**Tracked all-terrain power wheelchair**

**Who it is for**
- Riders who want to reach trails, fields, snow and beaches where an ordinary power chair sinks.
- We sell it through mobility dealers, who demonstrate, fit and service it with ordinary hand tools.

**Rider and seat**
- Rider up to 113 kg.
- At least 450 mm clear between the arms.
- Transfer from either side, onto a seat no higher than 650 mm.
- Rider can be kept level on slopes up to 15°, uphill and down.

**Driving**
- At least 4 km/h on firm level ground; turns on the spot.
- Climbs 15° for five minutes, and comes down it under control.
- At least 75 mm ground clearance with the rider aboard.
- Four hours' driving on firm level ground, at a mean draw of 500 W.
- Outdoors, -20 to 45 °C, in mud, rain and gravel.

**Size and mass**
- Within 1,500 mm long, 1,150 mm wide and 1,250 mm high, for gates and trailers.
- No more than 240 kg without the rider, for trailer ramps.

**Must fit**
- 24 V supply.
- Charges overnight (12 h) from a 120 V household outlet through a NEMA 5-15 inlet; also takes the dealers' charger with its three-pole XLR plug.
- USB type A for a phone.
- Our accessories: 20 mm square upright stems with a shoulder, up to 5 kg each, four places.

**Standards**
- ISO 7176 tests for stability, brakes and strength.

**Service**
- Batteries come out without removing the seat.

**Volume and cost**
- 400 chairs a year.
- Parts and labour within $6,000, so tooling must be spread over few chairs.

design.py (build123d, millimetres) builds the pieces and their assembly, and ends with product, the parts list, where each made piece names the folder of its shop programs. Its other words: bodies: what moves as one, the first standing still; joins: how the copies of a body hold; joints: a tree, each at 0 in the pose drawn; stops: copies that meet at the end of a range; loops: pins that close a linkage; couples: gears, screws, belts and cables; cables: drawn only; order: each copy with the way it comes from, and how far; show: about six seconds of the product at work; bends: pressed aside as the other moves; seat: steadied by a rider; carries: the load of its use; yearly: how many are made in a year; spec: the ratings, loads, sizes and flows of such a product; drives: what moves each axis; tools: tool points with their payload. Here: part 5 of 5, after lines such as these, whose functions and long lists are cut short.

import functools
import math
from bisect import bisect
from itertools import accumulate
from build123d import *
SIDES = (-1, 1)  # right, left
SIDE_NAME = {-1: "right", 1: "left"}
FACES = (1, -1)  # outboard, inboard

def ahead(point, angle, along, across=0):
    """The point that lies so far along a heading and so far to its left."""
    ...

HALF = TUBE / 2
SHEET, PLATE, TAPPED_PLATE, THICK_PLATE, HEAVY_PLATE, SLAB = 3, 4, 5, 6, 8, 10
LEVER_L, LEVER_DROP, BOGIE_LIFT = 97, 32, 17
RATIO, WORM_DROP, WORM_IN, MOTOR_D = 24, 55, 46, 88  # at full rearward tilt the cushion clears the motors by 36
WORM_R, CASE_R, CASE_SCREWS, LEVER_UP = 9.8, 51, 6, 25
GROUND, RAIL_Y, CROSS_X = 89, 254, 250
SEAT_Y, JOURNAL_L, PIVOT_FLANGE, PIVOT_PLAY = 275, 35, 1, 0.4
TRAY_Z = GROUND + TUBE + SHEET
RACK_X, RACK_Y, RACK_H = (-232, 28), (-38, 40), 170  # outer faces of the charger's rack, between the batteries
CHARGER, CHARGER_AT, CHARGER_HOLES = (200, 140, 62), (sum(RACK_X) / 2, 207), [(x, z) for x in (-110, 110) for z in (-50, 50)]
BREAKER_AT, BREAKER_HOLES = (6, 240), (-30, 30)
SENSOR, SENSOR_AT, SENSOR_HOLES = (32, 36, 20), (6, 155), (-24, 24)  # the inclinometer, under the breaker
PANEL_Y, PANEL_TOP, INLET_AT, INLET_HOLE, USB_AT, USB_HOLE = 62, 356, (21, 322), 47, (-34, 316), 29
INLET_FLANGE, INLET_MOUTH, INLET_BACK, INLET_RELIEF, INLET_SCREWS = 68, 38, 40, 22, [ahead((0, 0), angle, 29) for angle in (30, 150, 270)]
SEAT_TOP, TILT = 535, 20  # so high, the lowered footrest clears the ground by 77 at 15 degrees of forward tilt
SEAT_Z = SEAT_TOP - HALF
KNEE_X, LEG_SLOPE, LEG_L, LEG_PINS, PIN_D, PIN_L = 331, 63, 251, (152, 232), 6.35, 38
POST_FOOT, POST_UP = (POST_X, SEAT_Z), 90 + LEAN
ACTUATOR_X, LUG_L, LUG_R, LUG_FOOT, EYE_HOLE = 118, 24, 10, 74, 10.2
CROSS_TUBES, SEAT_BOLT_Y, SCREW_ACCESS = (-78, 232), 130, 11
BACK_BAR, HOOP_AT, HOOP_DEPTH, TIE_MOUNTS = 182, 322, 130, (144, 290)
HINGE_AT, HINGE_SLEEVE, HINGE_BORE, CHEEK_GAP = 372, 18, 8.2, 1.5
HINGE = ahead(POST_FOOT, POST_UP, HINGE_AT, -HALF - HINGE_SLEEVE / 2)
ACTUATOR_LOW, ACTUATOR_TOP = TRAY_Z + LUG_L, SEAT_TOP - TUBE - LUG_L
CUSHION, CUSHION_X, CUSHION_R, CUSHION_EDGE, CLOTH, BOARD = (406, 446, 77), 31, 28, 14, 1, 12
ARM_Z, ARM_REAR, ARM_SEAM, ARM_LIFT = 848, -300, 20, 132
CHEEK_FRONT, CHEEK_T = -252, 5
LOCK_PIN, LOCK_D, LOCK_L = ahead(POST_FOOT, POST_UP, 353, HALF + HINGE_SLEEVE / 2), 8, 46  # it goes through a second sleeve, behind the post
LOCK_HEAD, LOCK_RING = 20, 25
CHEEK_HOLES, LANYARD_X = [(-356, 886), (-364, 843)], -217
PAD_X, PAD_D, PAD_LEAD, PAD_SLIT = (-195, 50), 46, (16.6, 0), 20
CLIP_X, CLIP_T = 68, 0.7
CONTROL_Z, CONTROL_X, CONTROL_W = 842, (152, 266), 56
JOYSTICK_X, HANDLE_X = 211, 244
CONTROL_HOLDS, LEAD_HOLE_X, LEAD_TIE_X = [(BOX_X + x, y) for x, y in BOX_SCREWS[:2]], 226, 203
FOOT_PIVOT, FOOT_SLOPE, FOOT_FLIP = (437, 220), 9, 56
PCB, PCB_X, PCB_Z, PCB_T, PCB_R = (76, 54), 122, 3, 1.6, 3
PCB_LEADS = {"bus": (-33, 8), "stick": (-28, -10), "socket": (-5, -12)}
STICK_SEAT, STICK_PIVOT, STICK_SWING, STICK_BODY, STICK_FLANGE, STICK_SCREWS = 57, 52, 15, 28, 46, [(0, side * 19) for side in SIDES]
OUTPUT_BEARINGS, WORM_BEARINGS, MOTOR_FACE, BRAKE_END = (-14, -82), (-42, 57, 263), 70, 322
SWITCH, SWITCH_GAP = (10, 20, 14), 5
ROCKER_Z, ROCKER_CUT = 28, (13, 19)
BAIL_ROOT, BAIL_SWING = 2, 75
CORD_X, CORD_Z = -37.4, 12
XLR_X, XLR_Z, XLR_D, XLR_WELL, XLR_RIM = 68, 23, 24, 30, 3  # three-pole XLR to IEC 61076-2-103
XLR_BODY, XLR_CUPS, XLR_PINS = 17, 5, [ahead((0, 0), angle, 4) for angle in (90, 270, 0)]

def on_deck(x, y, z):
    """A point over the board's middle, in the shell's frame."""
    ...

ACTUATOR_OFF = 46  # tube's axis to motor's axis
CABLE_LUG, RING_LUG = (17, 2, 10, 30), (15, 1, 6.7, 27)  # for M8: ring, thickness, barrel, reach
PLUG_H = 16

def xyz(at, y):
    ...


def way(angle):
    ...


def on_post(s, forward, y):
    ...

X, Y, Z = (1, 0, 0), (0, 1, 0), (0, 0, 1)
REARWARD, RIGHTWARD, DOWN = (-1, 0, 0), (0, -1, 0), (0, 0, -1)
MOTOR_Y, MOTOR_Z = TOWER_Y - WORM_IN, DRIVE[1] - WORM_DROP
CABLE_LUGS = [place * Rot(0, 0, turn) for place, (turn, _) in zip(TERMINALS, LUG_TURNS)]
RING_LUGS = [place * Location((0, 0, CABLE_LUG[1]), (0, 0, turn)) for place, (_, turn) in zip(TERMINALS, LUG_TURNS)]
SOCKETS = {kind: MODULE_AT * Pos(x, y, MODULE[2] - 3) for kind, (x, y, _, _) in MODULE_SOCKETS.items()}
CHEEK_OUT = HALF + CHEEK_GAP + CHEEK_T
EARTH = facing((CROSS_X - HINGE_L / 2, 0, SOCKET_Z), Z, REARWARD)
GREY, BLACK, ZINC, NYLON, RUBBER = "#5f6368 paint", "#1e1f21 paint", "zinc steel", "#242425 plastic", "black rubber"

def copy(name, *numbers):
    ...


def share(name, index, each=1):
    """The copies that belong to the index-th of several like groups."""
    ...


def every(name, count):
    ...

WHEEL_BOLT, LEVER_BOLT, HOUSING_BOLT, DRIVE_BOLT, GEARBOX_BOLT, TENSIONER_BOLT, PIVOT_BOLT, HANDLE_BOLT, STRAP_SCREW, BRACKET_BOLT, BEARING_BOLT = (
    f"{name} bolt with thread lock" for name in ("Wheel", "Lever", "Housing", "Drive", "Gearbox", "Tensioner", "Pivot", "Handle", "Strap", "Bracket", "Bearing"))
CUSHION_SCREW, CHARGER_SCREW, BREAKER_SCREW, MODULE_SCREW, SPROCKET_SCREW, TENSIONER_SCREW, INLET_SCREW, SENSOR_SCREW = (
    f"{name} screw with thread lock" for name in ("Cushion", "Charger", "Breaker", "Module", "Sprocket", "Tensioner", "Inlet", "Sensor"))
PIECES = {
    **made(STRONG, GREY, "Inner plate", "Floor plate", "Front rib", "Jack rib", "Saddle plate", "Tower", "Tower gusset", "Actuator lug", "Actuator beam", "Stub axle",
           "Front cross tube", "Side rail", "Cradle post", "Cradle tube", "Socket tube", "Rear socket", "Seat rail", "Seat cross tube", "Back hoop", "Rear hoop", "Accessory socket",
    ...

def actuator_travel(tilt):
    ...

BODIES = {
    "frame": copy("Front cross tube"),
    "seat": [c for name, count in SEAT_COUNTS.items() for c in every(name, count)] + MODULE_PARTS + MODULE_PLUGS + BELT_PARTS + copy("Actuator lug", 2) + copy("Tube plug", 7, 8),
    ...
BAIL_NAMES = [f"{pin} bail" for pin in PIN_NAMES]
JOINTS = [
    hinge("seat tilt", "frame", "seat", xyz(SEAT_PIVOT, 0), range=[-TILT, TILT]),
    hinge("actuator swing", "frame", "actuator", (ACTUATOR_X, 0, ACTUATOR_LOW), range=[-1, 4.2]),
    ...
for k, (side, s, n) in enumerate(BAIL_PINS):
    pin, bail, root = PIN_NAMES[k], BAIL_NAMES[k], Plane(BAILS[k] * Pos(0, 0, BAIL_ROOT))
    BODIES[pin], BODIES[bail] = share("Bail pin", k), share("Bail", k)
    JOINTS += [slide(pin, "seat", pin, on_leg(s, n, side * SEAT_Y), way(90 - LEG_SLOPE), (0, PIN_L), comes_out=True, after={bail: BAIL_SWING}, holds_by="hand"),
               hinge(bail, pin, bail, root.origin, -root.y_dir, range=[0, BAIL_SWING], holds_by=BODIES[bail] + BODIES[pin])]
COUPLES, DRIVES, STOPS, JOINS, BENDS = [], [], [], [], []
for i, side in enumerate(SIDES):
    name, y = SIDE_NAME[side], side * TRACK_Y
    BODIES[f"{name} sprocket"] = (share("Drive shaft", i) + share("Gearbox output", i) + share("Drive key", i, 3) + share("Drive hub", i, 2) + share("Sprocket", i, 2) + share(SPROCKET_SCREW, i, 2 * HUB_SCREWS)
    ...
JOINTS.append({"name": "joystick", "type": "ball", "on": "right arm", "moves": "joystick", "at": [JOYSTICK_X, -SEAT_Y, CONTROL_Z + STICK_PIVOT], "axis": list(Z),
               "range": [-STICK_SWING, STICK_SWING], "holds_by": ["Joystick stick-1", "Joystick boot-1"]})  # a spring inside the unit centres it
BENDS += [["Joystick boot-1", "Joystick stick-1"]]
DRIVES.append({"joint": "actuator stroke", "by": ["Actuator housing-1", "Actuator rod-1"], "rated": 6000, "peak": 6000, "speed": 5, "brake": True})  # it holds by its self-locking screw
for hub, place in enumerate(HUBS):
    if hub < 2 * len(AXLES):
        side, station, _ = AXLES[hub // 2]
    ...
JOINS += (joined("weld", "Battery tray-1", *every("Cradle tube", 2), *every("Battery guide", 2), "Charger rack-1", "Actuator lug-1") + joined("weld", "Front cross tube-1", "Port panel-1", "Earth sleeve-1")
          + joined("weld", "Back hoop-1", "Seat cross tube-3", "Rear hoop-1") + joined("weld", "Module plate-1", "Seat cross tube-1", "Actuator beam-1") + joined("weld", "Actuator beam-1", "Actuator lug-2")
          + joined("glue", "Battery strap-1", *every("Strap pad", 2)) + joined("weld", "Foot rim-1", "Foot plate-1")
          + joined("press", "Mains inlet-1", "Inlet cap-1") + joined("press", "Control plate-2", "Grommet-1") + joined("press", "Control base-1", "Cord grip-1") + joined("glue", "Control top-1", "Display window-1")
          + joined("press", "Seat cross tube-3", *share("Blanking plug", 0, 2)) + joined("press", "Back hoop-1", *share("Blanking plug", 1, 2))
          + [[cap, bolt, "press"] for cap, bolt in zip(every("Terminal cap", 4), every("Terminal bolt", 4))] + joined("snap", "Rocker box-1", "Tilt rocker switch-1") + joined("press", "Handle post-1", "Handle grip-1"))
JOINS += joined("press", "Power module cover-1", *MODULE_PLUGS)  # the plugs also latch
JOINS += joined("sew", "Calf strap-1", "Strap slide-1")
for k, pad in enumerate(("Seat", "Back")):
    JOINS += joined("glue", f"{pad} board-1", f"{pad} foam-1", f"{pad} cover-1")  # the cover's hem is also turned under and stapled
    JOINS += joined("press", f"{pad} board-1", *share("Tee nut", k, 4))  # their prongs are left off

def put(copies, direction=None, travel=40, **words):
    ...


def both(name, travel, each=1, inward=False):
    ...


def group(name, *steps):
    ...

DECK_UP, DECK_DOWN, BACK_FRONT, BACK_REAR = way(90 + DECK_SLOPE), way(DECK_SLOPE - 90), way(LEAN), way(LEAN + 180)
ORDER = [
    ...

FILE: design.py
    *[step for i, side in enumerate(SIDES) for step in (
        group(f"{SIDE_NAME[side]} arm", put(share("Arm loop", i)), put(share("Arm rail", i), Z),
              [put(copy(piece, 2 * i + k + 1), (0, side * face, 0)) for piece in ("Cheek packer", "Hinge cheek") for k, face in enumerate(FACES)],
              put(share("Control plate", i), X, 60), put(share("Arm pad", i), (0, side, 0), 50), put(share("Pad wrap", i), in_place="wound"),
              put(share("Lanyard tab", i), (0, side, 0), 10), put(share("Lanyard screw", i), (0, side, 0), 15), put(share("Lead clip", i), DOWN, 20), put(share("Clip screw", i), DOWN, 15),
              put(share("Lead mount", i), path=[[0, 0, -7], [0, side * 50, 0]])),
        put([f"@{SIDE_NAME[side]} arm"], way(10), 150))],
    *both("Hinge nut", 12, 1, True), *both("Hinge bolt", 55), *both("Arm lock pin", 50),
    put(["@hand control"], Z), put(every("Control screw", 2), DOWN, 20), put(copy("Grommet"), DOWN, 15), put(["@grab handle"], Z), put(every("Box screw", 4), Z, 75), put(every("Box nut", 4), DOWN, 20),
    put(copy("Rocker lid"), Z, 20), put(copy("Handle post"), Z, 60), put(copy(HANDLE_BOLT), DOWN, 25),
    put(copy("Handle grip"), Z, 120),
    # backrest
    put(["@back pad"], BACK_FRONT, 100), put(share(CUSHION_SCREW, 1, 4), BACK_REAR, 45), put(every("Blanking plug", 4), BACK_REAR, 10),
    # footrest
    group("foot plate", put(copy("Foot rim")), put(copy("Foot plate"), way(90 + FOOT_SLOPE))),
    group("footrest", put(copy("Foot bar")), both("Foot ear", 20), both("Foot leg", 20), put(every("Leg plug", 2), way(-LEG_SLOPE), 20), put(["@foot plate"], way(90 + FOOT_SLOPE), 60), put(every("Friction washer", 2), REARWARD),
          both("Foot hinge bolt", 25), both("Foot hinge nut", 20, 1, True)),
    put(["@footrest"], way(-LEG_SLOPE), 160),
    group("calf strap", put(copy("Calf strap")), put(copy("Strap slide"), RIGHTWARD, 200), put(every("Strap patch", 2), way(90 - LEG_SLOPE), 10)),
    put(["@calf strap"], way(90 - LEG_SLOPE)), put(every("Bail pin", 4), way(90 - LEG_SLOPE), 50),
    *[put(BODIES[joint["name"]], way(90 - LEG_SLOPE), 50, turn={"at": joint["at"], "axis": joint["axis"], "angle": BAIL_SWING}) for joint in JOINTS if joint["name"] in BAIL_NAMES],
]


def cable(d, finish, *marks):
    """marks: (body, point, direction)."""
    return {"d": d, "finish": finish, "through": [[on, [round(c, 1) for c in at], list(heading)] for on, at, heading in marks]}

def up_the_arm(side):
    """Behind the rear cross tube and along the seat rail, clear of the motors at full tilt; up a back post; over the hinge, so that lifting the arm slackens it; through the arm pad."""
    arm, rail, post, pad = f"{SIDE_NAME[side]} arm", side * (SEAT_Y - HALF - 4), side * (SEAT_Y - HALF - 11), side * (SEAT_Y - PAD_LEAD[0])
    return [("seat", (CROSS_TUBES[0] - HALF - 4, side * 165, SEAT_Z), (0, side, 0)), ("seat", (CROSS_TUBES[0] - HALF - 4, side * 190, SEAT_Z), (0, side, 0)),
            ("seat", (-160, rail, SEAT_Z), REARWARD), ("seat", (-205, rail, SEAT_Z), REARWARD), ("seat", on_post(55, 0, rail), way(POST_UP)),
            *[("seat", on_post(s, n, post), way(POST_UP)) for s, n in ((TIE_MOUNTS[0] - 25, -6), (BACK_BAR, -HALF - 5), (TIE_MOUNTS[1], 0), (HINGE_AT - 12, -2))],
            (arm, xyz(ahead(HINGE, 35, 33), post - 3 * side), way(-28)), (arm, (CHEEK_FRONT + 6, post + side, ARM_Z + 12), way(-30)), (arm, (PAD_X[0] - 8, pad, ARM_Z), X), (arm, (CLIP_X + 6, pad, ARM_Z), X)]


def in_control(x, y, z):
    return (JOYSTICK_X + x, y - SEAT_Y, CONTROL_Z + z)


def on_board(lead, beside=0, below=0):
    x, y = PCB_LEADS[lead]
    return in_control(*on_deck(x, y + beside, PCB_Z - below))


def leaves(lug, size=CABLE_LUG):
    """The mark where a lead comes out of a lug's barrel."""
    mouth = Plane(lug * Pos(size[3], 0, size[2] / 2))
    return "frame", tuple(mouth.origin), [round(c, 3) for c in mouth.x_dir]


def enters(lug, size=CABLE_LUG):
    on, at, heading = leaves(lug, size)
    return on, at, [-c for c in heading]


def off_charger(x, y):
    return "frame", (x, y, CHARGER_AT[1] + CHARGER[1] / 2), Z


def at_plug(kind, heading, y=0):
    return "seat", tuple((SOCKETS[kind] * Pos(0, y, PLUG_H)).position), heading


RED, GREEN = "#b01e1e rubber", "#4d8a35 rubber"
STUD_X, STUD_Z, PORT_X = RACK_X[0] - 44, BREAKER_AT[1] - 10, CROSS_X + SHEET / 2
XLR_PLUS, XLR_MINUS, XLR_INHIBIT = (in_control(XLR_X + x, y, XLR_Z + XLR_BODY + XLR_CUPS / 2) for x, y in XLR_PINS)

# Rails
#   24 V traction: two 12 V 100 Ah batteries in series, 150 A breaker, 25 mm2 leads and a 175 A plug to the power module. All else is fed through the module.
#   24 V bus: from the module's 10 A fuse to the hand control by a five-core lead. Its two cores of 1 mm2 go to the XLR socket, for an outside charger of 8 A, and are looped on
#     from there, still 1 mm2, to the board's 10 A plug, beside which lies the board's own 0.5 A fuse. The three thin ones carry only signals: the RS-485 pair, and the enable line behind 10 k.
#     The board makes 5 V, 60 mA for itself and the joystick.
#   5 V, limited to 50 mA: from the module to the inclinometer and the actuator's potentiometer.
#   24 V accessory, limited to 3 A: from the module to the USB outlet.
#   120 V mains, 3 A: inlet to charger, whose case is bonded to the chassis; the charger gives 10 A to each battery through fused leads, and holds the module's inhibit input.
# Loads
#   Track motors (39 A rated, 120 A peak), their brakes (0.5 A) and thermistors: one bridge, brake output and input each in the module, by a lead of 2 x 10 and 4 x 0.5 mm2. There are no encoders.
#     A 20 degree slope asks 65 N m, 58 A, which the gearmotors give for 10 minutes; the module folds the current back as they warm.
#   Freewheel switches: each lies in series with its brake's coil, and opens when the lever is pushed out. The module then finds that brake's circuit open, and will not drive.
#   Tilt actuator (4 A): the module's third bridge, limited to 5 A, by a lead of 2 x 1 and 3 x 0.25 mm2. The rocker is only an input of the module.
#     Its potentiometer tells the module the tilt. Both ends are taught on each chair, and the end switches back them up.
#   Inclinometer: an input of the module, zeroed on each chair on level ground. If it or the potentiometer reads outside 0.5 to 4.5 V, the chair only crawls.
#   Joystick and keys: inputs of the control board. Each axis has two opposed signals with pull-downs; a pair that does not add up to 5 V is a fault.
# Stops
#   The motors make every stop, and the brakes drop only at rest: when the stick is let go, at the on/off key, at an inhibit, at a joystick or sensor fault, and when the bus falls silent.
#     The ramp is 1 m/s2 on the level, and eases with the speed limit to 0.3 m/s2.
#   The on/off key toggles a flip-flop, which tells the processor to stop. Whatever the processor does, a timer takes away the enable line 3 s later: the main relay opens, and the brakes hold.
#   Downhill the module limits the speed, so that the chair stays upright even if the supply is lost and the brakes drop at once: 1.3 m/s to 3 degrees of descent,
#     falling evenly to a crawl of 0.15 m/s at 15, beyond which it only backs up. Each 4 degrees of recline count as one of descent less, so 20 degrees are taken fully reclined. These figures have still to be worked out for the seat's height.
#   With the seat tilted forward the speed is halved. Past 10 degrees, before the footrest hangs lower than the chassis, the tracks are inhibited, except at 0.3 m/s on a climb as steep as the tilt.
#   Either charger inhibits tracks and tilt. The breaker's button, behind the chair, cuts everything.
# The ties that hold the leads to the frames and to the tie mounts are left off
CABLES = [
    # traction: series link, plus to the breaker and on to the module, minus; the motors' leads hang in a loop over the charger, which takes up the seat's tilt
    cable(9, RED, leaves(CABLE_LUGS[0]), enters(CABLE_LUGS[3])),
    cable(9, RED, leaves(CABLE_LUGS[1]), ("frame", (-220, -58, 322), (-1, 0.25, -0.2)), ("frame", (-312, -22, 268), (0, 0.3, -1)), ("frame", (STUD_X, BREAKER_AT[0] - 13, STUD_Z), X)),
    cable(9, RED, ("frame", (STUD_X, BREAKER_AT[0] + 13, STUD_Z), REARWARD), ("frame", (-314, 17, 270), Z), ("frame", (-245, 8, 336), (1, -0.1, 0.35)), ("frame", (-100, -7, 366), (1, 0, 0.1)), at_plug("battery", Z, 7)),
    cable(9, RUBBER, leaves(CABLE_LUGS[2]), ("frame", (-28, 13, 346), (1, -0.1, 0.4)), ("frame", (-8, 9, 380), (-0.15, 0, 1)), at_plug("battery", Z, -7)),
    *[cable(14, RUBBER, ("frame", (-262, side * (MOTOR_Y - MOTOR_D / 2), MOTOR_Z), (0, -side, 0)), ("frame", (-225, side * 58, 364), (1, -side, -0.5)), ("frame", (-112, side * 26, 346), (1, 0, 0.2)),
            at_plug(f"{SIDE_NAME[side]} motor", Z)) for side in SIDES],
    # freewheel switches, into the brakes; inclinometer
    *[cable(3, RUBBER, ("frame", (-BRAKE_END - SWITCH[2] / 2, side * (MOTOR_Y - SWITCH_GAP - SWITCH[0]), MOTOR_Z + LEVER_UP), (0, -side, 0)),
            ("frame", (-BRAKE_END + 4, side * (MOTOR_Y - MOTOR_D / 2 - 16), MOTOR_Z + 10), (1, -side * 0.2, -0.5)), ("frame", (-BRAKE_END + 24, side * (MOTOR_Y - MOTOR_D / 2), MOTOR_Z), (0, side, 0))) for side in SIDES],
    cable(4, "grey rubber", ("frame", (RACK_X[0] - 12, SENSOR_AT[0] + 8, SENSOR_AT[1] + SENSOR[1] / 2), Z), ("frame", (RACK_X[0] - 12, 38, 215), Z), ("frame", (RACK_X[0] - 12, 38, 280), Z),
          ("frame", (-185, 28, 362), (1, -0.1, 0.5)), ("frame", (-50, 25, 392), X), ("frame", (15, 25, 400), (1, 0, 0.3)), at_plug("slope", Z)),
    # hand control: bus, joystick, the heavy pair to the socket and on to the board, and the socket's inhibit wire
    cable(6, RUBBER, at_plug("bus", DOWN), ("seat", (16, -80, 439), (-0.3, -1, 0)), ("seat", (-30, -108, 470), (-1, -0.1, 0.5)), ("seat", (-90, -122, 498), (-0.7, -1, 0.5)), *up_the_arm(-1),
          ("right arm", (128, -SEAT_Y + 17, 861), (1, -0.15, 0.15)), ("right arm", in_control(CORD_X - 7, 0, CORD_Z), X), ("right arm", in_control(-28, 0, CORD_Z), X),
          ("right arm", in_control(20, 4, 18), (1, 0.05, 0.2)), ("right arm", on_board("bus", -4, 15), DECK_UP), ("right arm", on_board("bus", -4), DECK_UP)),
    cable(2, "grey rubber", ("right arm", in_control(STICK_BODY / 2, 0, 34), X), ("right arm", on_board("stick"), DECK_UP)),
    *[cable(1.8, colour, ("right arm", in_control(CORD_X + 3, y, CORD_Z), X), ("right arm", in_control(20, y - 4, 18), (1, -0.1, 0.6)),
            ("right arm", in_control(54, y - 6, 42), (1, 0.1, 0.3)), ("right arm", cup, X))
      for colour, y, cup in ((RED, 1, XLR_PLUS), (RUBBER, -1, XLR_MINUS))],
    *[cable(1.8, colour, ("right arm", cup, (0, 0.4, 1)), ("right arm", in_control(XLR_X - 2, y + 12, 43), (-0.5, 0.4, -1)), ("right arm", in_control(56, y + 10, 30), (-1, -0.2, 0)),
            ("right arm", on_board("bus", y, 14), DECK_UP), ("right arm", on_board("bus", y), DECK_UP)) for colour, y, cup in ((RED, 8, XLR_PLUS), (RUBBER, 4, XLR_MINUS))],
    cable(1.2, "grey rubber", ("right arm", XLR_INHIBIT, Z), ("right arm", on_board("socket"), DECK_UP)),
    # rocker, actuator, USB
    cable(6, RUBBER, at_plug("rocker", DOWN), ("seat", (28, 82, 437), (-0.5, 1, 0)), ("seat", (-30, 108, 470), (-1, 0.1, 0.5)), ("seat", (-90, 122, 498), (-0.7, 1, 0.5)), *up_the_arm(1),
          ("left arm", (145, SEAT_Y - 19, 831), (1, -0.05, -0.35)), ("left arm", (208, SEAT_Y - 16, 812), (1, 0.5, 0)), ("left arm", (LEAD_HOLE_X, SEAT_Y, CONTROL_Z - 8), Z),
          ("left arm", (LEAD_HOLE_X, SEAT_Y, CONTROL_Z + ROCKER_Z - ROCKER_CUT[1] / 2), Z)),
    cable(6, RUBBER, at_plug("actuator", DOWN), ("frame", (78, -70, 385), (0.3, 0, -1)), ("frame", (64, -38, 330), (0, 0.1, -1)), ("frame", (72, -36, 145), DOWN), ("frame", (76, -18, TRAY_Z + 5), Y),
          ("actuator", (ACTUATOR_X - 0.9 * ACTUATOR_OFF, 0, ACTUATOR_LOW - 2), Z)),
    cable(4, RUBBER, at_plug("accessory", DOWN), ("frame", (62, -30, 362), (1, -0.1, -0.6)), ("frame", (150, USB_AT[0], USB_AT[1] + 2), X), ("frame", (PORT_X - 38, *USB_AT), X)),
    # charging: mains, earth, both poles of each battery, inhibit
    cable(8, RUBBER, ("frame", (PORT_X - INLET_BACK - INLET_RELIEF, *INLET_AT), REARWARD), ("frame", (130, 36, 320), REARWARD), ("frame", (10, 30, 320), (-1, -0.15, 0)), ("frame", off_charger(-45, 15)[1], DOWN)),
    cable(3, GREEN, off_charger(-10, 20), ("frame", (20, 30, 298), (1, 0.2, 0)), ("frame", (130, 36, 292), X), ("frame", (200, 14, 286), (1, -0.6, -0.3)), enters(EARTH, RING_LUG)),
    cable(4, RED, off_charger(-70, -18), ("frame", (-63, -22, 318), (0.2, -0.2, 1)), enters(RING_LUGS[1], RING_LUG)),
    cable(4, RUBBER, off_charger(-118, -20), ("frame", (-104, -62, 351), (0.4, -1, 0.5)), ("frame", (-60, -106, 346), (1, -0.1, -0.2)), ("frame", (60, -100, 341), X), enters(RING_LUGS[0], RING_LUG)),
    cable(4, RUBBER, off_charger(-150, 16), ("frame", (-135, 55, 330), (0.5, 1, 0.4)), enters(RING_LUGS[2], RING_LUG)),
    cable(4, RED, off_charger(-125, 16), ("frame", (-106, 70, 351), (0.6, 1, 0.3)), ("frame", (-55, 106, 346), (1, 0, -0.2)), ("frame", (60, 100, 341), X), enters(RING_LUGS[3], RING_LUG)),
    cable(4, RUBBER, off_charger(-99, 16), ("frame", (-70, 40, 355), (1, 0.5, 0.5)), ("frame", (5, 56, 382), (1, 0, 0.8)), at_plug("inhibit", Z)),
    # lanyards of the lock pins
    *[cable(1.5, "stainless steel", (f"{SIDE_NAME[side]} arm", (LANYARD_X - 21, side * (SEAT_Y + HALF + 1.8), ARM_Z), (-1, side * 0.35, 0)),
            (f"{SIDE_NAME[side]} lock pin", xyz(LOCK_PIN, side * (SEAT_Y + CHEEK_OUT + LOCK_HEAD + LOCK_RING - 6)), (-1, side * 0.3, 0.05))) for side in SIDES],
]

RIDER = 113
product = {
    "name": "Tracked all-terrain power wheelchair",
    "yearly": 400,
    "pieces": PIECES,
    "bodies": BODIES,
    "joins": JOINS,
    "joints": JOINTS,
    "stops": STOPS + [{"joint": "foot plate flip", "at": 0, "between": ["Foot rim-1", "Foot bar-1"]}],
    "loops": [{"between": ["actuator rod", "seat"], "at": [ACTUATOR_X, 0, ACTUATOR_TOP], "axis": list(Y)}],
    "couples": COUPLES,
    "bends": BENDS,
    "drives": DRIVES,
    "tools": [{"on": "Seat cover-1", "at": [CUSHION_X - 40, 0, SEAT_TOP + CUSHION[2]], "payload_kg": RIDER}],
    "carries": [{"on": ["Seat cover-1"], "newtons": round(RIDER * 9.81, -1)}],
    "seat": "Seat cover-1",
    "cables": CABLES,
    "order": ORDER,
    "show": [
        {"move": {"joystick.tilt": 12}, "seconds": 0.4},
        {"move": {"right track": 360, "left track": 360, "right front bogie": BOGIE_LIFT}, "seconds": 1.5, "steady": True},
        {"move": {"actuator stroke": actuator_travel(TILT), "right track": 720, "left track": 0, "right front bogie": 0}, "seconds": 1.5},
        {"move": {"actuator stroke": -25, "joystick.tilt": 0}, "seconds": 1.3},
        {"move": {"actuator stroke": 0, "right lock pin": LOCK_L}, "seconds": 0.7},
        {"move": {"right arm lift": ARM_LIFT, "foot plate flip": 50}, "seconds": 1.2},
    ],
    "spec": {"size": [1331, 1009, 1147], "grams": 204000, "volts": 24, "watts": 500, "run_hours": 4, "use": "vehicle, outdoor", "celsius": [-20, 45]},
}
